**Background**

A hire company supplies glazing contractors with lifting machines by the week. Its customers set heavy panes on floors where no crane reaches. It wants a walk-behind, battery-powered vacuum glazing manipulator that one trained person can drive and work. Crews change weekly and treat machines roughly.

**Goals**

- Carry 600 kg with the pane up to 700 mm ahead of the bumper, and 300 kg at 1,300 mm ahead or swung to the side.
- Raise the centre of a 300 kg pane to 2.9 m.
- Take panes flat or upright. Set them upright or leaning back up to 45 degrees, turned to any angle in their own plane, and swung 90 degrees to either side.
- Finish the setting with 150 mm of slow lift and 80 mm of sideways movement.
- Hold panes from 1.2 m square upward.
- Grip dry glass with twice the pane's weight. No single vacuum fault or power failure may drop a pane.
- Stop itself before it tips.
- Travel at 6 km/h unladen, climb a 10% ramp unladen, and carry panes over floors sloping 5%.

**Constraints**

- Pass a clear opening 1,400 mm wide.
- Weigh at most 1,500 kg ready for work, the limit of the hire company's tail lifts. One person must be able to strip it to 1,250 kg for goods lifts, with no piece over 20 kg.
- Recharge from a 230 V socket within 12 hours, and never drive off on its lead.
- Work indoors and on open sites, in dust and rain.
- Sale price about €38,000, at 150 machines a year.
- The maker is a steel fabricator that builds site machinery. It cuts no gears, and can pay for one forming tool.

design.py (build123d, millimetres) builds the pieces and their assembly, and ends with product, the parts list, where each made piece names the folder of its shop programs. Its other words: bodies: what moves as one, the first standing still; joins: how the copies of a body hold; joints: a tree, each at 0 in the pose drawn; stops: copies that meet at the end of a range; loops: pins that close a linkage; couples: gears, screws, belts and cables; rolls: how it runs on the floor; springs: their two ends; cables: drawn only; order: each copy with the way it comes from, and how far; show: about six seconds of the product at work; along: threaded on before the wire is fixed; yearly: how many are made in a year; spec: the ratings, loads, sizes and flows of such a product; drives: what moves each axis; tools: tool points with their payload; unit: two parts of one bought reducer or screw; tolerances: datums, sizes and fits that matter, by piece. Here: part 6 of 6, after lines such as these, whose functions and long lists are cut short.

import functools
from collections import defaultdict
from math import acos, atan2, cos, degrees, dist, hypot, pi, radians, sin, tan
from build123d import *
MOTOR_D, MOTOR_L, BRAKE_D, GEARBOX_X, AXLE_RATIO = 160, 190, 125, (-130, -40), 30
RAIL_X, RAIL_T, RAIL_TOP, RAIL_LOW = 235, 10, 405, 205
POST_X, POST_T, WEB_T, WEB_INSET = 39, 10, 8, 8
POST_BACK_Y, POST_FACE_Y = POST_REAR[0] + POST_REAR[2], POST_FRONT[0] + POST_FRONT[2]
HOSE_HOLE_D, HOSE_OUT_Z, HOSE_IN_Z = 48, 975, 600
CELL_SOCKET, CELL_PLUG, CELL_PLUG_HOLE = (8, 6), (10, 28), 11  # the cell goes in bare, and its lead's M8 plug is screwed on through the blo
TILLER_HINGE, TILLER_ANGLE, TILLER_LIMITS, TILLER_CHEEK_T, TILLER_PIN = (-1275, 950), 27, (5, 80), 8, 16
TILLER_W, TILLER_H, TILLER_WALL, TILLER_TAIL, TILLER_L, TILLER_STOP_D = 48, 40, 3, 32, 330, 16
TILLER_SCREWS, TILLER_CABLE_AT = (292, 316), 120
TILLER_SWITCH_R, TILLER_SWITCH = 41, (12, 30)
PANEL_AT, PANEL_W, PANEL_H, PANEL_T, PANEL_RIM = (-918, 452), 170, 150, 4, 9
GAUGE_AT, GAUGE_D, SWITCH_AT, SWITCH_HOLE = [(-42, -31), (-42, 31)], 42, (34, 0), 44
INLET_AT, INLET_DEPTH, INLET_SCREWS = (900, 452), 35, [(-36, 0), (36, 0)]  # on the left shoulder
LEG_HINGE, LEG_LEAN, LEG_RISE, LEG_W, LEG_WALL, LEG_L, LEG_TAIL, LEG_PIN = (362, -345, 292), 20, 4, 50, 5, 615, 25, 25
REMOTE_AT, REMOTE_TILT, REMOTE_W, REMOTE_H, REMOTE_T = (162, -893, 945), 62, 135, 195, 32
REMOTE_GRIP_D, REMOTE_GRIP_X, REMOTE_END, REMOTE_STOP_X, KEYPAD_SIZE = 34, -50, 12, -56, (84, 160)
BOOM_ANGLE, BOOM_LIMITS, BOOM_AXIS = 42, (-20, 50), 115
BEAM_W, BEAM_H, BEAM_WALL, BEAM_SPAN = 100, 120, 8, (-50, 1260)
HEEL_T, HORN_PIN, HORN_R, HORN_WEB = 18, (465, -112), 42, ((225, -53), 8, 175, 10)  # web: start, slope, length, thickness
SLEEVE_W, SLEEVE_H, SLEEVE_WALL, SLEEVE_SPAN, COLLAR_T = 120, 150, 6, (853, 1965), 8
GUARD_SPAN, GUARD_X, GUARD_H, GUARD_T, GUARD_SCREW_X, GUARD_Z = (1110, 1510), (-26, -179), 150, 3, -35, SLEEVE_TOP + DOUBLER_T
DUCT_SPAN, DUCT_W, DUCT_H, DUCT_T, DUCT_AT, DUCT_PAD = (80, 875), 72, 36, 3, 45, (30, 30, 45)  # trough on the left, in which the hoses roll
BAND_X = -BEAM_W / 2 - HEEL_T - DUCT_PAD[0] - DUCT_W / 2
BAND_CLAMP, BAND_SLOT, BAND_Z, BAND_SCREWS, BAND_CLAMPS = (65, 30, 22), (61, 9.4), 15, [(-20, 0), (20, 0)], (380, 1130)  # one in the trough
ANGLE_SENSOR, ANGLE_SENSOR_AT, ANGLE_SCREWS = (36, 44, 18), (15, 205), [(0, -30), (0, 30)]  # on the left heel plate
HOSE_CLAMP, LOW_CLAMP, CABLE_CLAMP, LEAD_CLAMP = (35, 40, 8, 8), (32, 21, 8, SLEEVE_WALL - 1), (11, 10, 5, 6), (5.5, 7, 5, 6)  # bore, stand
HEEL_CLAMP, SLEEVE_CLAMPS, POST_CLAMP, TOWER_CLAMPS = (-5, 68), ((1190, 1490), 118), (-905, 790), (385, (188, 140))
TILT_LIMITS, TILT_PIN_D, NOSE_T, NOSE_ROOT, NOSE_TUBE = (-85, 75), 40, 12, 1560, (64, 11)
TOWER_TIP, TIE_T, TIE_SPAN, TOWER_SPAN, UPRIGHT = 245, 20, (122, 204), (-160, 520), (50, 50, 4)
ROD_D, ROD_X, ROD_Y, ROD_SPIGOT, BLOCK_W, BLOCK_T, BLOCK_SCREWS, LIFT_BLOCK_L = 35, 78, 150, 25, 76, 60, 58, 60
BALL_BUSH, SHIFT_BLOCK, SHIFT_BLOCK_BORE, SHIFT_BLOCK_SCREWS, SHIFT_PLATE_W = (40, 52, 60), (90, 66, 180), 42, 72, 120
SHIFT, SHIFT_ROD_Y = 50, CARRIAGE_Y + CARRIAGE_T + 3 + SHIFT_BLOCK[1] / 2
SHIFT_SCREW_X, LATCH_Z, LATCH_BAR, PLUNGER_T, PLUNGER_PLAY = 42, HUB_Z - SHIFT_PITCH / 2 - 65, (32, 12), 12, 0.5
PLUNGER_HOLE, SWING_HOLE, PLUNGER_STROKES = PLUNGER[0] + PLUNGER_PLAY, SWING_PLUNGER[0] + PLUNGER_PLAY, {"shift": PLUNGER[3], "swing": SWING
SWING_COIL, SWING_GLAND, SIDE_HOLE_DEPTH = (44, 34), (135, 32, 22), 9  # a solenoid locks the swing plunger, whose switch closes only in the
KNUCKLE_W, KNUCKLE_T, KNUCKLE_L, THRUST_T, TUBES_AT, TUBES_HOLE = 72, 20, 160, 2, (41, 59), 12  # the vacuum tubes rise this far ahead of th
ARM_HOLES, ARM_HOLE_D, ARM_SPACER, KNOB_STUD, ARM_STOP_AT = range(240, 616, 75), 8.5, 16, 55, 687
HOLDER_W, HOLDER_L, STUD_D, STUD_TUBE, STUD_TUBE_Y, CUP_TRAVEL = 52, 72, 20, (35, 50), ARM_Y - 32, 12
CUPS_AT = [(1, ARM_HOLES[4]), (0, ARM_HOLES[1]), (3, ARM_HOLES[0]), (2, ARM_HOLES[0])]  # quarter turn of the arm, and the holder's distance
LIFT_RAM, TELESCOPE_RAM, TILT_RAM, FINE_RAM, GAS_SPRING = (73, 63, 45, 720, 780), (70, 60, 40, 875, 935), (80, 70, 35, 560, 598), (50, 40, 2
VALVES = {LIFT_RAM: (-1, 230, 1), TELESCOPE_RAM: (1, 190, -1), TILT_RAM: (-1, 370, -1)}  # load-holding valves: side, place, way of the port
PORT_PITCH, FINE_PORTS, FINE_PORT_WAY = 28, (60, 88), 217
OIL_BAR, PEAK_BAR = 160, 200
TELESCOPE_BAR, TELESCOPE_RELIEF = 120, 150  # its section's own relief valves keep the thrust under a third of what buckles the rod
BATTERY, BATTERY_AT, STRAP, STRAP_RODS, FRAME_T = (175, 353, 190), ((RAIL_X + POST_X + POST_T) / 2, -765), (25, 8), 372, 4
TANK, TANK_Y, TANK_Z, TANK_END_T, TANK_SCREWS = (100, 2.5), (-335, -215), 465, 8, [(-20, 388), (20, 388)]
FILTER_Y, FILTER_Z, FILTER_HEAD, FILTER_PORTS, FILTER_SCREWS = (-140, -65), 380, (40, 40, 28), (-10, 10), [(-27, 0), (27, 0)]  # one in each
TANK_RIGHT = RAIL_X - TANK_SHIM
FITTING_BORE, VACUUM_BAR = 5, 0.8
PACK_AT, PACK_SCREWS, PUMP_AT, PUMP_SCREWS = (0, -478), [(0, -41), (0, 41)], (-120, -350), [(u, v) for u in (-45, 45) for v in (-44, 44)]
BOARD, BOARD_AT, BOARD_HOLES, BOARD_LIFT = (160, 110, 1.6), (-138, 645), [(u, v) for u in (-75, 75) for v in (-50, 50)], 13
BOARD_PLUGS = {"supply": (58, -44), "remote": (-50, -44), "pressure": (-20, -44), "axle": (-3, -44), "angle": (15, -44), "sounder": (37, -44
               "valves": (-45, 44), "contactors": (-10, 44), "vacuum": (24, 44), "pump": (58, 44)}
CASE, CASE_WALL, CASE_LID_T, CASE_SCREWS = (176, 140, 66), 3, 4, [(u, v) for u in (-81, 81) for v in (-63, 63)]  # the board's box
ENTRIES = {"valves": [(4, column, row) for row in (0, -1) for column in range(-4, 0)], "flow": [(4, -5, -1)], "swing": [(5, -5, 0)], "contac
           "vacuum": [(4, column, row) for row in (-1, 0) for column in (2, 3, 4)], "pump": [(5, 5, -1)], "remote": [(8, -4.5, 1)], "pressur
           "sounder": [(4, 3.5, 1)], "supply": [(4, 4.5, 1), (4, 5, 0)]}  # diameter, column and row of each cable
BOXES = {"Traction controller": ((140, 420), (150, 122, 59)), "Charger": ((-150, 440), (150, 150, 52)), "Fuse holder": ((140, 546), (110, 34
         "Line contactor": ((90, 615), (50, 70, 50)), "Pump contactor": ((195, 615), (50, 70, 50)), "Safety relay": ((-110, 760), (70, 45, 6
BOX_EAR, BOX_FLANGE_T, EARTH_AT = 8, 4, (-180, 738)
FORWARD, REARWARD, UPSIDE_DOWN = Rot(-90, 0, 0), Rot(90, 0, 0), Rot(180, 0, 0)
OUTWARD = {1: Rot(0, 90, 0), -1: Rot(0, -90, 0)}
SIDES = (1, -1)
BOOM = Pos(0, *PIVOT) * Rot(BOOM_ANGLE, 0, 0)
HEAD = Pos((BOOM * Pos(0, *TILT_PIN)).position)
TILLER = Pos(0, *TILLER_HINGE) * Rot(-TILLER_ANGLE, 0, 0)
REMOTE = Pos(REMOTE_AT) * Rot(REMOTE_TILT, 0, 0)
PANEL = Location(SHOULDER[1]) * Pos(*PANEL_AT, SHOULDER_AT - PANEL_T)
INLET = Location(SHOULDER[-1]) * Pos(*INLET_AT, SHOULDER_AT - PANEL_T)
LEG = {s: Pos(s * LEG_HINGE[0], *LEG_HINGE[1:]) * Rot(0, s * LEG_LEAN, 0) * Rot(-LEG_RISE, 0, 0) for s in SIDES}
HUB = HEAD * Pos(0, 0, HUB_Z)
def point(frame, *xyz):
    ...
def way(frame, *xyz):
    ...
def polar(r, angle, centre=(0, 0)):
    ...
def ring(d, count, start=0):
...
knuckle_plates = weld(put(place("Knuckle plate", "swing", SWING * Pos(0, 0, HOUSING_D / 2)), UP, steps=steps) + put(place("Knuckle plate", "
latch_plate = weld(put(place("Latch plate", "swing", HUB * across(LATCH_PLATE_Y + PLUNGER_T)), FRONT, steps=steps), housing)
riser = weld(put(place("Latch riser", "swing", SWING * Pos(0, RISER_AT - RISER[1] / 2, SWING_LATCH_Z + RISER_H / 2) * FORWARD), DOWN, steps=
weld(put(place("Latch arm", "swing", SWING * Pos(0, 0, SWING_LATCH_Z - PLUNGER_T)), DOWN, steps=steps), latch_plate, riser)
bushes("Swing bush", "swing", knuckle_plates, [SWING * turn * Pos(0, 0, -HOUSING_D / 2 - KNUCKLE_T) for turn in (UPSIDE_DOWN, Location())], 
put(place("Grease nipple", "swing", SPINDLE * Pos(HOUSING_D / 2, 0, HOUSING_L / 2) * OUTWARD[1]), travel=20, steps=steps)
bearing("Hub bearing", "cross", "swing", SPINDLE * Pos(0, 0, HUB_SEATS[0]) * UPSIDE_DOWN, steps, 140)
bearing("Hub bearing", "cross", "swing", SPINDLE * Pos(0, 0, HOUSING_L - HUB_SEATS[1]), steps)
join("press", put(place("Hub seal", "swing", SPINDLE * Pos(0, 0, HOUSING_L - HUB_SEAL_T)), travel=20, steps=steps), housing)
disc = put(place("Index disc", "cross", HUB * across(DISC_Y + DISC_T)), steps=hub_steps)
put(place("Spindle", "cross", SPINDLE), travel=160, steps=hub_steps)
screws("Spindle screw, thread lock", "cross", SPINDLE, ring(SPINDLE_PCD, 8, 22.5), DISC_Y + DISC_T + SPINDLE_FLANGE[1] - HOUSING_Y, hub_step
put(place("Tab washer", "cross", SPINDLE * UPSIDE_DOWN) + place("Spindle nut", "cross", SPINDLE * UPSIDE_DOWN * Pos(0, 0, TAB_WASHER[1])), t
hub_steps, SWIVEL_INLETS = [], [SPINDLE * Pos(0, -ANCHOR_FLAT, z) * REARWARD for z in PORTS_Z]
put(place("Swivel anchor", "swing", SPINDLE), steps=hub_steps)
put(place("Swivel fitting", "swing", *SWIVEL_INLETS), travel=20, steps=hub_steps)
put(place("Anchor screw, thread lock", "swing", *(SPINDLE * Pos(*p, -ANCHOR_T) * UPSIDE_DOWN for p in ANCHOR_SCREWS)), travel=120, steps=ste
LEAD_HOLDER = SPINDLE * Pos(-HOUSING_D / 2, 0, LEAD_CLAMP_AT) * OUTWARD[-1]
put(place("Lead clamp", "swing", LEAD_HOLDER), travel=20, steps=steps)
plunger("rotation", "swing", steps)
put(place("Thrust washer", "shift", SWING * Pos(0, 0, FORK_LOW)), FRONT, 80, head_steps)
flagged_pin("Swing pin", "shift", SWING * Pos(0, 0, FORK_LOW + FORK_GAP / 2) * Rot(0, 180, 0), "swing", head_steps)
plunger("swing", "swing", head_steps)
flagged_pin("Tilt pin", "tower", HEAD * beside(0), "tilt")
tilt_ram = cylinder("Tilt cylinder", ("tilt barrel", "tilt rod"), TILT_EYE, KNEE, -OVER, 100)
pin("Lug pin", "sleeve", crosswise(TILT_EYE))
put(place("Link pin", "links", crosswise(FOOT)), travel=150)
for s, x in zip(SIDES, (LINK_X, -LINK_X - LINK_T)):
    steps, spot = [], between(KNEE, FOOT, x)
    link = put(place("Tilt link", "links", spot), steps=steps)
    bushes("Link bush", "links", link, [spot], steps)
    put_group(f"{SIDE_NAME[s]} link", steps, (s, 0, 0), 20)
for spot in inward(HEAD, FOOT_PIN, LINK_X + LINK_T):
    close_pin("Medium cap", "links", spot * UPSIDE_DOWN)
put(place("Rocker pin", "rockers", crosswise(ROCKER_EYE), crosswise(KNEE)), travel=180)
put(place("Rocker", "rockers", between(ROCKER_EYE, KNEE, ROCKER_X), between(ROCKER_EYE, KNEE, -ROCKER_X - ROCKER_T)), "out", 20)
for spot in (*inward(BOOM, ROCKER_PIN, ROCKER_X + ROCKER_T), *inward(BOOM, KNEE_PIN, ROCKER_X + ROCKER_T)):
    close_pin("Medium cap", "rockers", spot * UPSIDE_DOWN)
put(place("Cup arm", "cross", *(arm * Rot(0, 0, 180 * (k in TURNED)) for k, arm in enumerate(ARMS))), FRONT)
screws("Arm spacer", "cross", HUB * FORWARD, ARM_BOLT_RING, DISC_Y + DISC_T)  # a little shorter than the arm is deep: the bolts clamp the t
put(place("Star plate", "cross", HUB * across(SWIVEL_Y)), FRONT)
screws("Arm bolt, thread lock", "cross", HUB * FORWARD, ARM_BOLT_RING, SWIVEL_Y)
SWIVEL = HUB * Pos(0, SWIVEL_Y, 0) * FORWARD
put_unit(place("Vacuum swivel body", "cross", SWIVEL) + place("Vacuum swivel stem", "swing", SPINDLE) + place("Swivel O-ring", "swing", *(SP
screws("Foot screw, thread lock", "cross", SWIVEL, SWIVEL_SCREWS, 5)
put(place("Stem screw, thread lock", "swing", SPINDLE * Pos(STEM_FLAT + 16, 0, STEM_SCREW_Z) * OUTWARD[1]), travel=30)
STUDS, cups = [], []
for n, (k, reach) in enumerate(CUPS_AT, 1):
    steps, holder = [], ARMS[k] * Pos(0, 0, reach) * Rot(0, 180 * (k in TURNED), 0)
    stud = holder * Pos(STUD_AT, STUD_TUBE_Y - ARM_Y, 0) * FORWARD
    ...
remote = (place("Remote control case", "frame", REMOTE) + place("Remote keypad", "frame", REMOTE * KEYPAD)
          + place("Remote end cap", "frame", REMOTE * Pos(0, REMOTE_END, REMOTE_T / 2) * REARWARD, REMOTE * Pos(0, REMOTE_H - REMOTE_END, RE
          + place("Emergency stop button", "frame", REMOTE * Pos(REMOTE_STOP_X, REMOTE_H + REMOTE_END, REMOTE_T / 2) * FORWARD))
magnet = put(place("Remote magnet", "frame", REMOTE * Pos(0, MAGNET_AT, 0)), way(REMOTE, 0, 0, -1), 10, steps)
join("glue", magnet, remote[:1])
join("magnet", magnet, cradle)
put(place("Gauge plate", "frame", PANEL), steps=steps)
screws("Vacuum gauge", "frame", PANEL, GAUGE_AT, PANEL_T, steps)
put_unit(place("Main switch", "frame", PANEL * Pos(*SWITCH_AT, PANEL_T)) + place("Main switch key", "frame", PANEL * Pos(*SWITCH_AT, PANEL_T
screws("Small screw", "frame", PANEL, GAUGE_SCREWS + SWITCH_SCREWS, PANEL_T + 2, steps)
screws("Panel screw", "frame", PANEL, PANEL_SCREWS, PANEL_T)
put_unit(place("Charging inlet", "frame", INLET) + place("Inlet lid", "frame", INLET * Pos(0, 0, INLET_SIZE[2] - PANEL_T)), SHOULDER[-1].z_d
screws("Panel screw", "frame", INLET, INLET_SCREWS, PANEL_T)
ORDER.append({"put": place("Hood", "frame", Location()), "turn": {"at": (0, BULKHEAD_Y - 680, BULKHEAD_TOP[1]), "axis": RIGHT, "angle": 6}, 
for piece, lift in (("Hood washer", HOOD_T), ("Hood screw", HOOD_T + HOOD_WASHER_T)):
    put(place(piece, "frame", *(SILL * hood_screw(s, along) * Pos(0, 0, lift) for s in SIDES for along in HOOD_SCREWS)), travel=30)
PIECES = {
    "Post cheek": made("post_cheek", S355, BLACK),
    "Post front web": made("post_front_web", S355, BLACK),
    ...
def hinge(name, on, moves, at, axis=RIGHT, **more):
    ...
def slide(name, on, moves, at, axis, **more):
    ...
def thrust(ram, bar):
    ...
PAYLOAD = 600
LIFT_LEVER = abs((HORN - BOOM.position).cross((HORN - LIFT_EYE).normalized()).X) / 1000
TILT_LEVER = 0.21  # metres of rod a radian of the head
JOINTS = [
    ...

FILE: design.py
    slide("side shift", "carriage", "shift", point(HUB, 0, SHIFT_ROD_Y, 0), RIGHT, range=[-SHIFT, SHIFT], after={"shift plunger": PLUNGER_STROKES["shift"]}, holds_by=[plungers["shift"][1], latch_bar[0]]),  # with its plunger at rest it rolls to any place under about 150 N
    hinge("side swing", "shift", "swing", SWING.position, UP, range=[-90, 90], after={"swing plunger": PLUNGER_STROKES["swing"]}, holds_by=[plungers["swing"][1], quadrant[0]]),
    hinge("rotation", "swing", "cross", SPINDLE.position, FRONT, after={"rotation plunger": PLUNGER_STROKES["rotation"]}, holds_by=[plungers["rotation"][1], disc[0]]),
    *(slide(f"{name} plunger", "shift" if name == "shift" else "swing", f"{name} plunger", spot.position, way(spot, 0, 0, 1), range=[0, PLUNGER_STROKES[name]], holds_by="hand") for name, spot in PLUNGERS.items()),  # pulled by hand; the spring inside each unit pushes it home
    *(slide(f"cup {n}", "cross", f"cup {n}", stud.position, FRONT, range=[-CUP_TRAVEL, 0]) for n, stud in enumerate(STUDS, 1)),
    *(hinge(f"{SIDE_NAME[s]} outrigger", "frame", f"{SIDE_NAME[s]} outrigger", LEG[s].position, way(LEG[s], 0, 0, s), range=[0, 90], after={f"{SIDE_NAME[s]} lock pin": 90},
            holds_by=[lock_pins[s][0], legs[s][0]]) for s in SIDES),
    *(hinge(f"{SIDE_NAME[s]} roller", f"{SIDE_NAME[s]} outrigger", f"{SIDE_NAME[s]} roller", point(LEG[s], 0, -LEG_L - 26, 0), way(LEG[s], 0, 1, 0)) for s in SIDES),

    *(slide(f"{SIDE_NAME[s]} lock pin", "frame", f"{SIDE_NAME[s]} lock pin", SPOTS[lock_pins[s][0]].position, way(LEG[s], 0, 0, 1), range=[0, 90], loose=True) for s in SIDES),  # its balls keep it in until its button is pressed
]


# Electrics
# 230 V: inlet to the fused charger by a three-core lead; the inlet's earth has its own stud on the bulkhead.
# +24 V: two 12 V 95 Ah batteries in series, 200 A fuse, main switch, all in 25 mm2. The charger (20 A fuse) joins before the switch, the main board (15 A fuse, and 12 A on the board) after it.
# Drive rail, 24 V behind the line contactor: traction controller (250 A) to the drive motor (160 A for 400 N m, half an hour at most; 240 A for 600 N m, 30 s at most) and its brake (1 A); pump contactor to the pump motor (110 A).
# The board fuses its branches apart: drives 8 A, vacuum pump (3 A) 5 A, processor 1 A; and, resetting, the leads to remote, safety relay, sounder, grip coils (0.4 A) and swing lock (0.33 A).
#   +5 V, 1 A: processor and RS-485 line; it does not leave the board. A second +5 V: lift pressure, load cell and boom angle, each lead through a resetting fuse of its own.
#   A sensor that reads outside 0.5 to 4.5 V sets off the sounder, and leaves creep, drawing in and slow lowering. No two of the board's plugs are alike.
# Safe rail, 24 V 7 A behind the safety relay, which both channels of the remote's stop button hold and its start key resets: both contactor coils (0.4 A each), the traction controller's key input,
#   eight valve coils (0.6 A each), the flow regulator (0.5 A) and the swing lock. The board reads the rail back. The stop button leaves the vacuum on.
# Speed: the board measures and holds the flow regulator's current, whatever the battery and the coil's heat, and ramps it to 10, 50 or 100% of each axis's own speed: the fine lift creeps at 4 mm/s on 0.3 l/min.
# Weighing: lift pressure and boom angle give the moment about the pivot, the load cell that about the front axle; their difference, over the 1,015 between the two, is the weight of boom and pane.
# Overload: under 1.5 kN on the rear wheels, or over 130 bar in the lift cylinder, the sounder goes and only moves that shorten the reach or set the pane down remain.
# Side swing: a key of the remote frees its plunger only up to 300 kg and over 2.7 kN on the rear wheels. Until the plunger's switch shows it home straight ahead, these two are the overload limits:
#   swinging 300 kg to the front takes 1.1 kN off the rear wheels, and leaves 1.6. Without power the plunger stays locked.
# Charging: while the charger has mains, its contact opens the traction controller's inhibit input; the machine can't travel, and its brake stays set.
# Travel: tiller switch, steering switch, speed control and belly switch go to the traction controller alone. Letting the tiller go ramps it down, and the brake sets at rest; the boom works on.
#   It creeps at 0.1 m/s on ramps of 0.3 m/s2 unless the board gives its line: boom level or lower, pane up to 150 kg, swing locked ahead, and over 5.5 kN on the rear wheels. So loaded it tips sideways at 2.7 m/s2 at the least.
#   With the line it runs 1.67 m/s while the steering is within 14 degrees (0.7 m/s2), and is cut back to 0.4 m/s beyond. From the creep, an emergency stop lifts the rear by under 7 mm.
# Each vacuum circuit: two opposite cups, swivel, filter with water trap, gauge and -60 kPa switch, bistable valve, galvanised tank with drain plugs and a -70 kPa switch, check valve; then the pump with its own filter.
#   Either tank's switch starts the pump directly, without the processor. Lifting needs both -60 kPa switches.
#   The release coils (0.2 A each) draw their current through the remote's stop button and both its release keys, so neither the board nor the keys can drop a pane alone.
#   The sounder goes unless the processor mutes it. It is armed while a pane is held, and then runs on its own cell if the supply fails; the remote has a lamp for each circuit and for overload.

CABLES, HEAVY, HOSE, TUBE, LEAD_LEVEL = [], 10, 9, 8, 554
RED, DARK, GREY = "red rubber", "black rubber", "grey plastic"


def on(body, frame, *corners):
    """Corners (x, y, z) of a cable's way; a fourth figure says how far ahead its bend begins."""
    return [(body, point(frame, *c[:3]), c[3] if len(c) > 3 else 45) for c in corners]


def fixed(*corners):
    return on("frame", Location(), *corners)


def port(body, frame, straight=45):
    """An end that leaves along the frame's z."""
    return on(body, frame, (0, 0, 0), (0, 0, straight))


def lug(spot, toward=UP, straight=45):
    return fixed(tuple(spot), tuple(spot + Vector(toward) * straight))


def alongside(corners, offset):
    """The way of one hose in a bundle, mitred at each corner."""
    points = [p for _, p, _ in corners]
    ways = [(b - a).normalized() for a, b in zip(points, points[1:])]
    here, out = points[0] + offset, []
    for (body, p, reach), before, after in zip(corners, ways[:1] + ways, ways + ways[-1:]):
        here += before * ((p - here).dot(before + after) / before.dot(before + after))
        out.append((body, here, reach))
    return out


def cable(d, finish, *corners):
    points = [p for _, p, _ in corners]
    legs = [b - a for a, b in zip(points, points[1:])]
    halves = [0, *(tan(radians(a.get_angle(b)) / 2) for a, b in zip(legs, legs[1:])), 0]
    through = [(corners[0][0], points[0], legs[0])]
    for k, (body, p, reach) in enumerate(corners[1:-1], 1):
        lead = min(reach, *(legs[j].length * halves[k] / (halves[j] + halves[j + 1]) for j in (k - 1, k)))
        through += [(body, p - legs[k - 1].normalized() * lead, legs[k - 1]), (body, p + legs[k].normalized() * lead, legs[k])]
    through.append((corners[-1][0], points[-1], legs[-1]))
    apart = [a for a, b in zip(through, through[1:]) if (a[1] - b[1]).length > d or a is through[0]] + through[-1:]
    CABLES.append({"d": d, "finish": finish, "through": [[body, [round(c, 1) for c in p], [round(c, 3) for c in v.normalized()]] for body, p, v in apart]})


def terminal(name, k):
    spot, (_, h, depth) = BOXES[name]
    return point(WALL(*spot), box_posts(name)[k], -h / 4, depth)


def lead(name, n=0, level=None):
    """From a plug of the board, down through its own membrane, to the level at which it turns."""
    d, column, row = ENTRIES[name][n]
    (u, v), (x, depth), plug = BOARD_PLUGS["valves" if name == "flow" else name], entry_hole(column, row), BOARD_LIFT + BOARD[2] + 9
    top, wall, bend = depth if row > 0 else max(depth, plug + 4 * d), -CASE[1] / 2, 3.2 * d
    inside = [(u + (x - u) / 4, v, plug), (x, v, top, bend)] if row > 0 or v < -40 else [(u, v, plug), (u, v, top, bend), (x, wall + 22, depth, 8)]
    return on("frame", CONTROL, *inside, (x, (level or LEAD_LEVEL + 5 * row) - BOARD_AT[1], depth, bend))


def ahead(corners, y):
    """On toward the front, over the left battery."""
    return corners + fixed((corners[-1][1].X, y, corners[-1][1].Z))


def behind_post(corners):
    """Across to the right, between the post and the steering tube."""
    _, y, z = corners[-1][1]
    return corners + fixed((-80, y, z, 16), *((x, POST_BACK_Y - 5, z, 16) for x in (-POST_X, POST_X + 6)))


def face_of(name, v=0):
    """A signal socket in the unit's face."""
    return WALL(*BOXES[name][0]) * Pos(0, v, BOXES[name][1][2] - 10)


def edge_of(name, x, side=1):
    """A signal socket in the unit's upper or lower face."""
    spot, (_, h, depth) = BOXES[name]
    return point(WALL(*spot), x, -side * h / 2, depth - 22)


POLE = {(s, k): point(BATTERIES[s], *BATTERY_POSTS[k], BATTERY[2] + 22) for s in SIDES for k in (0, 1)}
PLUS, MINUS = POLE[1, 1], POLE[-1, 0]
SWITCH_POSTS = [PANEL * Pos(SWITCH_AT[0] + u, 0, PANEL_T - 56) * UPSIDE_DOWN for u in (-12, 12)]
PUMP_POSTS = [point(pump_motor, 72, v, 110) for v in (-16, 16)]
MOTOR_POSTS = [point(motor, u, MOTOR_D / 2 + 12, MOTOR_L - 62) for u in (-15, 15)]

cable(HEAVY, RED, *lug(POLE[1, 0], FRONT, 28), *fixed((PLUS.X, -544, 524), (MINUS.X, -544, 524)), *lug(POLE[-1, 1], FRONT, 28)[::-1])
cable(HEAVY, RED, *lug(PLUS, (-0.5, -0.8, 0.3), 45), *fixed(tuple(terminal("Fuse holder", 1))))
cable(HEAVY, RED, *lug(terminal("Fuse holder", 0), FRONT, 80), *port("frame", SWITCH_POSTS[1], 70)[::-1])
cable(HEAVY, RED, *port("frame", SWITCH_POSTS[0], 95), *fixed(tuple(terminal("Line contactor", 0))))
cable(HEAVY, RED, *lug(terminal("Line contactor", 1), FRONT, 40), *lug(terminal("Pump contactor", 0), FRONT, 40)[::-1])
cable(HEAVY, RED, *lug(terminal("Line contactor", 1), (-0.2, 1, -0.9), 42), *fixed((92, -958, 530)), *fixed(tuple(terminal("Traction controller", 0))))
cable(HEAVY, DARK, *lug(MINUS, (-0.1, 1, 0.22), 120), *fixed((122, -786, 574), (122, -961, 574)), *fixed(tuple(terminal("Traction controller", 1))))
cable(HEAVY, RED, *lug(terminal("Pump contactor", 1), FRONT, 210), *fixed((-160, -735, 640)), *lug(PUMP_POSTS[1], UP, 200)[::-1])
cable(HEAVY, DARK, *lug(MINUS, (-0.1, 1, 0.3), 110), *lug(PUMP_POSTS[0], UP, 165)[::-1])
for k, post in enumerate(MOTOR_POSTS):
    x = 165 + 14 * k
    cable(HEAVY, (RED, DARK)[k], *fixed(tuple(terminal("Traction controller", k + 2)), (x, -961, 545), (x, -700, 545), (x, -440, 545), (post.X + 14 * k, -250, 545)), *lug(post, UP, 160)[::-1])
cable(5, DARK, *lug(edge_of("Traction controller", 68), (0.2, 0.45, 1), 62), *fixed((220, -600, 536), (190, -250, 536)), *lug(point(motor, 0, BRAKE_D / 2, MOTOR_L + 15), UP, 165)[::-1])
cable(4, RED, *behind_post(lug(terminal("Charger", 3), (0, 0.2, 1), 42)), *fixed((50, -952, 560, 14), (64, -940, 690, 30)), *fixed(tuple(terminal("Control fuses", 0))))
cable(4, RED, *lug(terminal("Control fuses", 1), FRONT, 45), *fixed((150, -941, 580)), *fixed(tuple(terminal("Fuse holder", 0))))
cable(4, DARK, *lug(terminal("Charger", 0), (-0.2, 0.25, 1), 68), *fixed(tuple(MINUS)))
INHIBIT = face_of("Traction controller")
cable(4, GREY, *lug(terminal("Charger", 2), (0, 0.3, -1), 57), *fixed(*((x, POST_BACK_Y - gap, INHIBIT.position.Z, 12) for x, gap in ((-58, 12), (-25, 5), (25, 5), (58, 12)))),
      *port("frame", INHIBIT, 20)[::-1])  # the two cores of the charger's drive inhibit
cable(7, GREY, *lug(terminal("Charger", 1), (-1, 0.25, 0.45), 85), *fixed((-242, -925, 620), (-150, -900, 640)), *port("frame", INLET * Pos(0, 0, -INLET_DEPTH) * UPSIDE_DOWN, 60)[::-1])
cable(3, "green plastic", *lug(point(WALL(*EARTH_AT), 0, 0, 14), (0.3, 1, 0), 60), *fixed((-150, -915, 715)), *port("frame", INLET * Pos(8, 0, -INLET_DEPTH) * UPSIDE_DOWN, 25)[::-1])
cable(4, RED, *lug(terminal("Control fuses", 2), FRONT, 35), *fixed((112, -945, 640)), *fixed(tuple(terminal("Line contactor", 0))))
cable(4, RED, *behind_post(lead("supply", 0, 540)), *fixed((72, -940, 556, 14), (62, -930, 670, 30), (175, -945, 690)), *fixed(tuple(terminal("Control fuses", 3))))
cable(4, DARK, *lead("supply", 1), *fixed(tuple(MINUS)))
cable(4, GREY, *behind_post(lead("traction", 0, 526)), *fixed((62, -956, 520, 12)), *lug(edge_of("Traction controller", -25), UP, 26)[::-1])
cable(6, GREY, *lead("stop"), *fixed((-148, -905, LEAD_LEVEL, 20), (-130, -905, 700)), *port("frame", face_of("Safety relay", 5), 65)[::-1])
cable(4, GREY, *behind_post(lead("sounder", 0, 544.5)), *fixed((64, -938, 566, 14), (72, -922, 690, 30)), *port("frame", face_of("Sounder", 5), 55)[::-1])
cable(4, DARK, *lead("axle", 0, 546), *fixed((-62, -956, 530, 20)), *port("frame", CELL_LEAD * Pos(0, CELL_PLUG[0], CELL_PLUG[1] - CELL_PLUG[0] / 2) * FORWARD, 18)[::-1])
for n, name in enumerate(("Line contactor", "Pump contactor")):
    cable(4, GREY, *behind_post(lead("contactors", n, 535.5 - 4.5 * n)), *fixed((BOXES[name][0][0], -932, 560, 20)), *port("frame", face_of(name, 20), 45)[::-1])

for n, (s, v) in enumerate((s, v) for s in (-1, 1) for v in VALVE_ROWS):
    coil, y = PACK * Pos(s * 80, v, PACK_H + 55), PACK_AT[1] + v + (VALVE_ROWS[1] - VALVE_ROWS[0]) / 2
    cable(4, GREY, *(ahead(lead("valves", n), y) + fixed((45, y, 540, 20)) if s > 0 else ahead(lead("valves", n), y - 60)), *port("frame", coil, 70)[::-1])
cable(4, GREY, *ahead(lead("flow"), PACK_AT[1]), *port("frame", PACK * Pos(0, 0, PACK_H + VALVES_H + FLOW_COIL[1]), 36)[::-1])
cable(5, GREY, *lead("pump"), *fixed((-184, -930, 549), (-184, -440, 549)), *lug(point(PUMP, -85, -35, 46), (0, -0.35, 1), 80)[::-1])
for n, s in enumerate(SIDES):
    cable(4, GREY, *ahead(lead("vacuum", n), -405 + 5 * n), *fixed((140 + s * 30, -405 + 5 * n, 549)), *port("frame", MANIFOLD * Pos(s * 30, -48, MANIFOLD_H + 25) * REARWARD, 18)[::-1])
for n, (u, v) in enumerate(VACUUM_SWITCHES + TANK_SWITCHES):
    x, y = 140 + u + (5 if n < 2 else -5), -394 + 4.5 * n
    cable(4, GREY, *ahead(lead("vacuum", n + 2), y), *fixed((x, y, 554), (x, -395, 395)), *port("frame", MANIFOLD * Pos(u, v, MANIFOLD_H + 58), 25)[::-1])
LIFT_BARREL, TELESCOPE_BARREL, TILT_BARREL = (SPOTS[ram[0]] for ram in (lift_ram, telescope_ram, tilt_ram))
cable(4, GREY, *ahead(lead("pressure"), -700), *fixed((-62, -640, 575)), *port("lift barrel", LIFT_BARREL * Pos(VALVES[LIFT_RAM][1] + 20, -LIFT_RAM[0] / 2 - 15, -22) * UPSIDE_DOWN, 24)[::-1])
CLAMP_X, (CLAMP_Y, CLAMP_Z) = POST_X + POST_T + CABLE_CLAMP[1], POST_CLAMP
cable(8, DARK, *ahead(lead("remote", 0, 540), -765), *fixed((CLAMP_X + 12, -765, 555), (CLAMP_X, CLAMP_Y, CLAMP_Z - 90), (CLAMP_X, CLAMP_Y, CLAMP_Z + 62, 24)),
      *on("frame", PANEL, (-122, 120, 22, 30), (-122, -110, 22, 26), (-70, -110, 22, 26), (-70, 116, 22, 25)), *fixed((112, -934, 856, 30)),
      *port("frame", REMOTE * Pos(REMOTE_STOP_X, -REMOTE_END, REMOTE_T / 2) * REARWARD, 35)[::-1])


def to_tiller(n, u, v):
    """From the traction controller, behind the post and up its left side through the clamp."""
    z, top = 718 - 7 * n, 1050 - 10 * n
    return (lug(edge_of("Traction controller", -70 + 6 * n), (-0.2, 0.2, 1), 60) + fixed((56, -965 + 6 * n, 600), (56, POST_BACK_Y - 5, z, 20), (-CLAMP_X - 8, POST_BACK_Y - 5, z, 20),
            (u - CLAMP_X, CLAMP_Y + v, CLAMP_Z - 26, 14), (u - CLAMP_X, CLAMP_Y + v, top, 30)) + on("steering", Location(), (-66, -1150, top, 25)))


cable(6, DARK, *to_tiller(0, 0, 2.4), *on("tiller", TILLER, (0, 18 - TILLER_CABLE_AT, 55, 25), (0, -8 - TILLER_CABLE_AT, -4), (0, 50 - TILLER_L, -4)))
cable(4, DARK, *to_tiller(1, -2, -2.5), *on("steering", Location(), (-75, -1240, 990)), *port("steering", TILLER_SENSOR * Pos(0, 0, TILLER_SWITCH[1]), 20)[::-1])
cable(4, DARK, *to_tiller(2, 2, -2.5), *on("steering", Location(), (0, -1150, 1010, 25)), *port("steering", STEER_SENSOR * Pos(0, 0, TILLER_SWITCH[1]), 62)[::-1])

# Hoses: up the post and round the boom's heel. Six go on as a flat band, which rolls out of the trough as the sleeve comes in; under the guard they turn forward again, close to the sleeve's wall
BUNDLE, HEEL_X, SLEEVE_X = [(0, 0), *ring(22, 7), polar(15, 360 * 2.5 / 7), polar(14.5, 360 * 4.5 / 7)], -BEAM_W / 2 - HEEL_T - HOSE_CLAMP[1], -SLEEVE_W / 2 - LOW_CLAMP[1]
TRUNK = (fixed((-100, POST_Y + 110, HOSE_IN_Z), (-100, POST_Y, HOSE_IN_Z, 50), (0, POST_Y, HOSE_IN_Z, 38), (0, POST_Y, HOSE_OUT_Z), (0, -1015, HOSE_OUT_Z, 80), (-25, -1115, 1160, 150))
         + on("boom", BOOM, (HEEL_X, -130, HEEL_CLAMP[1], 100), (HEEL_X, 25, HEEL_CLAMP[1], 18)))
SWING_STRAND, ANGLE_STRAND = 8, 9  # the two leads lie between the outer hoses
BAND, BAND_LOW, BAND_HIGH = (2, 3, 1, 0, 7, 6), DUCT_AT + DUCT_T + BAND_Z, GUARD_Z - BAND_Z  # the bundle's strands, from the band's outer edge inward
BAND_R = (BAND_HIGH - BAND_LOW) / 2


def strand(k, corners=None):
    return alongside(TRUNK, Vector(BUNDLE[k][0], 0, BUNDLE[k][1]))[:corners]


def lane(k):
    """A hose's place in the clamps on the sleeve and the tower, two abreast and three deep."""
    if k == SWING_STRAND:
        return -HOSE - 2, HOSE / 2
    n = BAND.index(k)
    return (HOSE + 0.4) * (n % 2 - 0.5), (HOSE + 0.4) * (1 - n // 2)


def to_sleeve(k):
    x, (u, v), turn = BAND_X + (-3 * HOSE if k == SWING_STRAND else HOSE * (BAND.index(k) - 2.5) + 2.5), lane(k), BAND_CLAMPS[1] + BAND_CLAMP[1] + BAND_R
    return (strand(k) + on("boom", BOOM, (x, DUCT_SPAN[0], BAND_LOW, 25))
            + on("sleeve", BOOM, (x, turn, BAND_LOW, BAND_R), (x, turn, BAND_HIGH, BAND_R), (x, BAND_CLAMPS[1] - 55, BAND_HIGH, 36), (SLEEVE_X + u, BAND_CLAMPS[1] - 55, SLEEVE_CLAMPS[1] + v, 36)))


def to_tower(k):
    """With a belly beside the rocker, which the tilt takes up."""
    u, v = lane(k)
    return (to_sleeve(k) + on("sleeve", BOOM, (SLEEVE_X + u, SLEEVE_CLAMPS[0][1] + 45, SLEEVE_CLAMPS[1] + v, 35), (-140 + u, 1700, 60 + v, 90), (-140 + u, 1860, -75 + v, 110))
            + on("tower", TOWER_HOSES[0], (HOSE_CLAMP[1] + u, -70, v, 55), (HOSE_CLAMP[1] + u, 130, v, 90)))


def to_knuckle(k, x):
    """Over the top of the tower, with slack for the fine lift, the side shift and the swing."""
    u, v = lane(k)
    return to_tower(k) + on("tower", TOWER_HOSES[1], *((HOSE_CLAMP[1] + u, y, v, 90) for y in (-110, 230))) + on("shift", HEAD, (x, 370, 830, 150))


def valve_port(row, s, straight):
    return port("frame", PACK * Pos(s * 22, VALVE_ROWS[row], PACK_H + VALVES_H + 16), straight)


def ram_port(body, barrel, ram, z, straight):
    side, at, toward = VALVES[ram]
    return port(body, barrel * Pos(at + 70 * toward, side * (ram[0] / 2 + 19), z) * OUTWARD[toward], straight)[::-1]


for k, s in enumerate(SIDES):
    cable(HOSE, DARK, *valve_port(0, s, 160), *ram_port("lift barrel", LIFT_BARREL, LIFT_RAM, s * PORT_PITCH / 2, 55))
    cable(HOSE, DARK, *valve_port(1, s, 110 + 10 * k), *fixed((-95, -540, 590 + 10 * k)), *strand(4 + k, 7), *on("boom", BOOM, (-95 - 10 * k, 20, 290)), *ram_port("boom", TELESCOPE_BARREL, TELESCOPE_RAM, s * PORT_PITCH / 2, 60))
    u, v = lane(6 + k)
    cable(HOSE, DARK, *valve_port(2, s, 120 + 10 * k), *fixed((-105, -520, 600 + 10 * k)), *to_sleeve(6 + k),
          *on("sleeve", BOOM, (SLEEVE_X + u, 1330, SLEEVE_CLAMPS[1] + v), (SLEEVE_X + u, 1330, 0), (SLEEVE_X + u, 1225, -85)), *ram_port("tilt barrel", TILT_BARREL, TILT_RAM, s * PORT_PITCH / 2, 50))
    fine_port = HEAD * Pos(0, ROD_Y, TOWER_SPAN[0] + FINE_PORTS[k]) * Rot(0, 0, FINE_PORT_WAY) * OUTWARD[1] * Pos(0, 0, FINE_RAM[0] / 2 + 14)
    cable(HOSE, DARK, *valve_port(3, s, 130 + 10 * k), *fixed((-115, -500, 610 + 10 * k)), *to_tower(2 + k), *on("tower", HEAD, (-135 + 10 * k, 50, 260, 80)), *port("tower", fine_port, 110 - 12 * k)[::-1])
    tank = Pos(0, TANK_Y[k], TANK_Z)
    fitting = lambda side: port("frame", tank * OUTWARD[side] * Pos(0, 0, (TANK_RIGHT if side > 0 else RAIL_X) + 16), 33)
    cable(TUBE, GREY, *port("frame", MANIFOLD * Pos(50, -40 + 50 * k, 18) * OUTWARD[1], 32), *fixed((222 - 8 * k, -399, 360), (216 - 10 * k, -399, 425 + 10 * k), (279, -399 + 10 * k, 440 + 55 * k)), *fitting(1)[::-1])
    cable(TUBE, GREY, *fitting(-1), *fixed((-270, TANK_Y[k] - 70, 520 + 10 * k), (-200, -400, 570 + 10 * k), (14 + 9 * k, -402, 570 + 10 * k), (14 + 9 * k, -402, 402)), *port("frame", PUMP * Pos(96, 4 * s, 96) * OUTWARD[1], 38 + 9 * k)[::-1])
    inlet, outlet = (port("frame", FILTERS[k] * Pos(u, FILTER_HEAD[2] / 2 + 12, FILTER_HEAD[1] / 2) * FORWARD, 120 - 55 * k) for u in FILTER_PORTS[::-1])
    cable(TUBE, DARK, *port("frame", MANIFOLD * Pos(-50, 12 * -s, 18) * OUTWARD[-1], 35 + 10 * k), *fixed((55 - 10 * k, -402, 330), (55 - 10 * k, -402, 530), (-150 + 20 * k, -200, 530)), *outlet[::-1])
    cable(TUBE, DARK, *inlet, *fixed((-185 + 20 * k, -200, 550), (-150 + 10 * k, -400, 610), (-125, -480, 630 + 10 * k)), *to_knuckle(k, -30 - s * TUBE / 2),
          *on("swing", SWING, (0, TUBES_AT[k], 300, 120)), *on("swing", SWIVEL_INLETS[k], (0, 0, 16)))
    cable(4, GREY, *port("frame", MANIFOLD * Pos(10 * s, -MANIFOLD_W / 2, 20) * REARWARD, 16), *fixed((140 + 10 * s, -402, 575), (150 + 10 * s, -900, 680)), *port("frame", PANEL * Pos(*GAUGE_AT[k], PANEL_T - 40) * UPSIDE_DOWN, 25)[::-1])
cable(4, GREY, *ahead(lead("angle"), -715), *fixed((-120, -715, HOSE_IN_Z, 20)), *strand(ANGLE_STRAND, 7), *on("boom", BOOM, (-92, -40, 120, 30)),
      *port("boom", INCLINOMETER * Pos(-ANGLE_SENSOR[0] / 2 - 10, 0, ANGLE_SENSOR[2] / 2) * OUTWARD[-1], 45)[::-1])
cable(5, GREY, *ahead(lead("swing"), -715), *fixed((-105, -715, HOSE_IN_Z + 12, 24)), *to_knuckle(SWING_STRAND, -42), *on("swing", SWING, (-14, sum(TUBES_AT) / 2, 310, 100)),
      *on("swing", LEAD_HOLDER, (0, -150, LEAD_CLAMP[1], 60), (0, -SWING_LATCH_Z + PLUNGER_T + SWING_GLAND[2], LEAD_CLAMP[1], 20)),
      *on("swing", PLUNGERS["swing"] * Rot(0, 0, -SWING_GLAND[0]), (SWING_GLAND[1], 0, SWING_GLAND[2])))
for n, ((k, reach), stud) in enumerate(zip(CUPS_AT, STUDS), 1):
    bow = on("cross", stud, *((CUP_PORT[0] + 45 + (ARM_HOLES[-1] - reach) / 2.4, y, CUP_SEAT - 55, 120) for y in (-45, 45)))  # enough tube for the holder's outermost hole
    bow.sort(key=lambda corner: (corner[1] - SWIVEL.position).length)
    cable(TUBE, GREY, *port("cross", SWIVEL * Rot(0, 0, -90 * k) * Pos(40, 0, SWIVEL_PORTS[k % 2]) * OUTWARD[1], 50), *bow, *port(f"cup {n}", stud * Pos(*CUP_PORT, CUP_SEAT + CUP_PORT_Z) * UPSIDE_DOWN, 45)[::-1])

product = {
    "name": "Vacuum glazing robot, 600 kg",
    "yearly": 150,
    "pieces": PIECES,
    "bodies": dict(BODIES),
    "joins": JOINS,
    "joints": JOINTS,
    "loops": [{"between": pair, "at": tuple(at), "axis": RIGHT} for pair, at in ((["lift rod", "boom"], HORN), (["links", "tower"], FOOT), (["tilt rod", "rockers"], KNEE), (["strut rod", "tiller"], STRUT_TIP))],
    "stops": [*({"joint": "steering", "at": s * 90, "between": [tiller_cheek, cheek]} for s, tiller_cheek, cheek in zip(SIDES, tiller_cheeks, cheeks)),
              *({"joint": "tiller", "at": limit - TILLER_ANGLE, "between": tiller_arm + tiller_stop} for limit in TILLER_LIMITS),
              *({"joint": f"{SIDE_NAME[s]} outrigger", "at": 90, "between": legs[s] + leg_stops[s]} for s in SIDES),
              *({"joint": "side shift", "at": s * SHIFT, "between": [shift_blocks[0], holder]} for s, holder in zip(SIDES, rod_holders)),
              *({"joint": f"cup {n}", "at": at, "between": [cup[part], cup["tube"]]} for n, cup in enumerate(cups, 1) for at, part in ((0, "cap"), (-CUP_TRAVEL, "stud")))],
    "couples": [{"follows": "drive rotor", "drive": "right wheels", "ratio": AXLE_RATIO, "between": rotor + half_shafts[:1], "unit": True},
                {"follows": "left wheels", "drive": "drive rotor", "ratio": 1 / AXLE_RATIO, "between": half_shafts[1:] + rotor, "unit": True}],  # a differential joins the two sides; the ratios hold while it runs straight
    "springs": [{"copy": cup["spring"], "from": ["cross", tuple(point(stud, 0, 0, STUD_TUBE[1]))], "to": [f"cup {n}", tuple(point(stud, 0, 0, STUD_SEAT))]} for n, (cup, stud) in enumerate(zip(cups, STUDS), 1)],
    "rolls": {"along": FRONT, "wheels": [*([f"{SIDE_NAME[s]} wheels", front_tyres[s][0]] for s in SIDES), *([f"{SIDE_NAME[s]} rear wheel", rear_tyres[s][0]] for s in SIDES)]},
    "drives": [
        {"joint": "right wheels", "by": stator + rotor, "rated": 400, "peak": 600, "speed": 418, "brake": True},  # the one motor drives both sides, and these are their torques together
        {"joint": "boom lift", "by": lift_ram, "rated": round(thrust(LIFT_RAM, OIL_BAR) * LIFT_LEVER), "peak": round(thrust(LIFT_RAM, PEAK_BAR) * LIFT_LEVER), "speed": 4, "brake": True},
        {"joint": "telescope", "by": telescope_ram, "rated": thrust(TELESCOPE_RAM, TELESCOPE_BAR), "peak": thrust(TELESCOPE_RAM, TELESCOPE_RELIEF), "speed": 35, "brake": True},
        {"joint": "tilt", "by": tilt_ram, "rated": round(thrust(TILT_RAM, OIL_BAR) * TILT_LEVER), "peak": round(thrust(TILT_RAM, PEAK_BAR) * TILT_LEVER), "speed": 10, "brake": True},
        {"joint": "fine lift", "by": fine_ram, "rated": thrust(FINE_RAM, OIL_BAR), "peak": thrust(FINE_RAM, PEAK_BAR), "speed": 40, "brake": True}],
    "tools": [{"on": "Vacuum swivel body-1", "at": tuple(point(SWIVEL, 0, 0, SWIVEL_H)), "payload_kg": PAYLOAD}],  # the pane hangs on the four cups, whose faces lie 30 further out
    "tolerances": {"together": [["Tiller hub", "Steering shaft"], ["King post", "Steering shaft"], ["Tower tie", "Lower tower tie"]],
                   "Shift block": {"features": [{"at": [BALL_BUSH[1] / 2, 0, s * (SHIFT_BLOCK[2] - BALL_BUSH[2]) / 2], "size": "H6"} for s in SIDES]}},  # the ball bushes hold by their fit
    "cables": CABLES,
    "order": ORDER,
    "show": [{"move": {"boom lift": -35, "telescope": -450, "tilt": 35, "fine lift": -120, "steering": 20}, "seconds": 1.4},
             {"move": {"steering": 0, "tiller": 15}, "seconds": 0.4},
             {"move": {"roll": 500}, "seconds": 0.9},
             {"move": {"boom lift": 0, "telescope": 0, "tilt": 0, "tiller": 0, **{f"{name} plunger": travel for name, travel in PLUNGER_STROKES.items()}}, "seconds": 1.4},
             {"move": {"rotation": 90, "side swing": 30, "side shift": SHIFT / 2}, "seconds": 1.1},
             {"move": {"side swing": 0, "fine lift": 0}, "seconds": 0.8},
             {"move": {f"{name} plunger": 0 for name in PLUNGERS}, "seconds": 0.3}],
    "spec": {
        "grams": 1125000,
        "volts": 24, "watts": 5300,
        "loads": [{"on": f"Suction cup plate-{n}", "newtons": round(PAYLOAD * 9.81 / len(CUPS_AT)), "way": DOWN} for n in range(1, len(CUPS_AT) + 1)],
        "work": [{"drive": drive, "by": "fluid", "out": out, "travel": limits[1] - limits[0], "rated": thrust(ram, OIL_BAR)}
                 for drive, out, limits, ram in (("lift stroke", "boom lift", BOOM_LIMITS, LIFT_RAM), ("tilt stroke", "tilt", TILT_LIMITS, TILT_RAM))],
        "flows": [{"of": "air", "bar": VACUUM_BAR, "in": (-RAIL_X - 14, y, TANK_Z), "out": (TANK_RIGHT + 14, y, TANK_Z), "bore": FITTING_BORE - 1} for y in TANK_Y]},  # through each vacuum tank; the pressure acts from outside
}
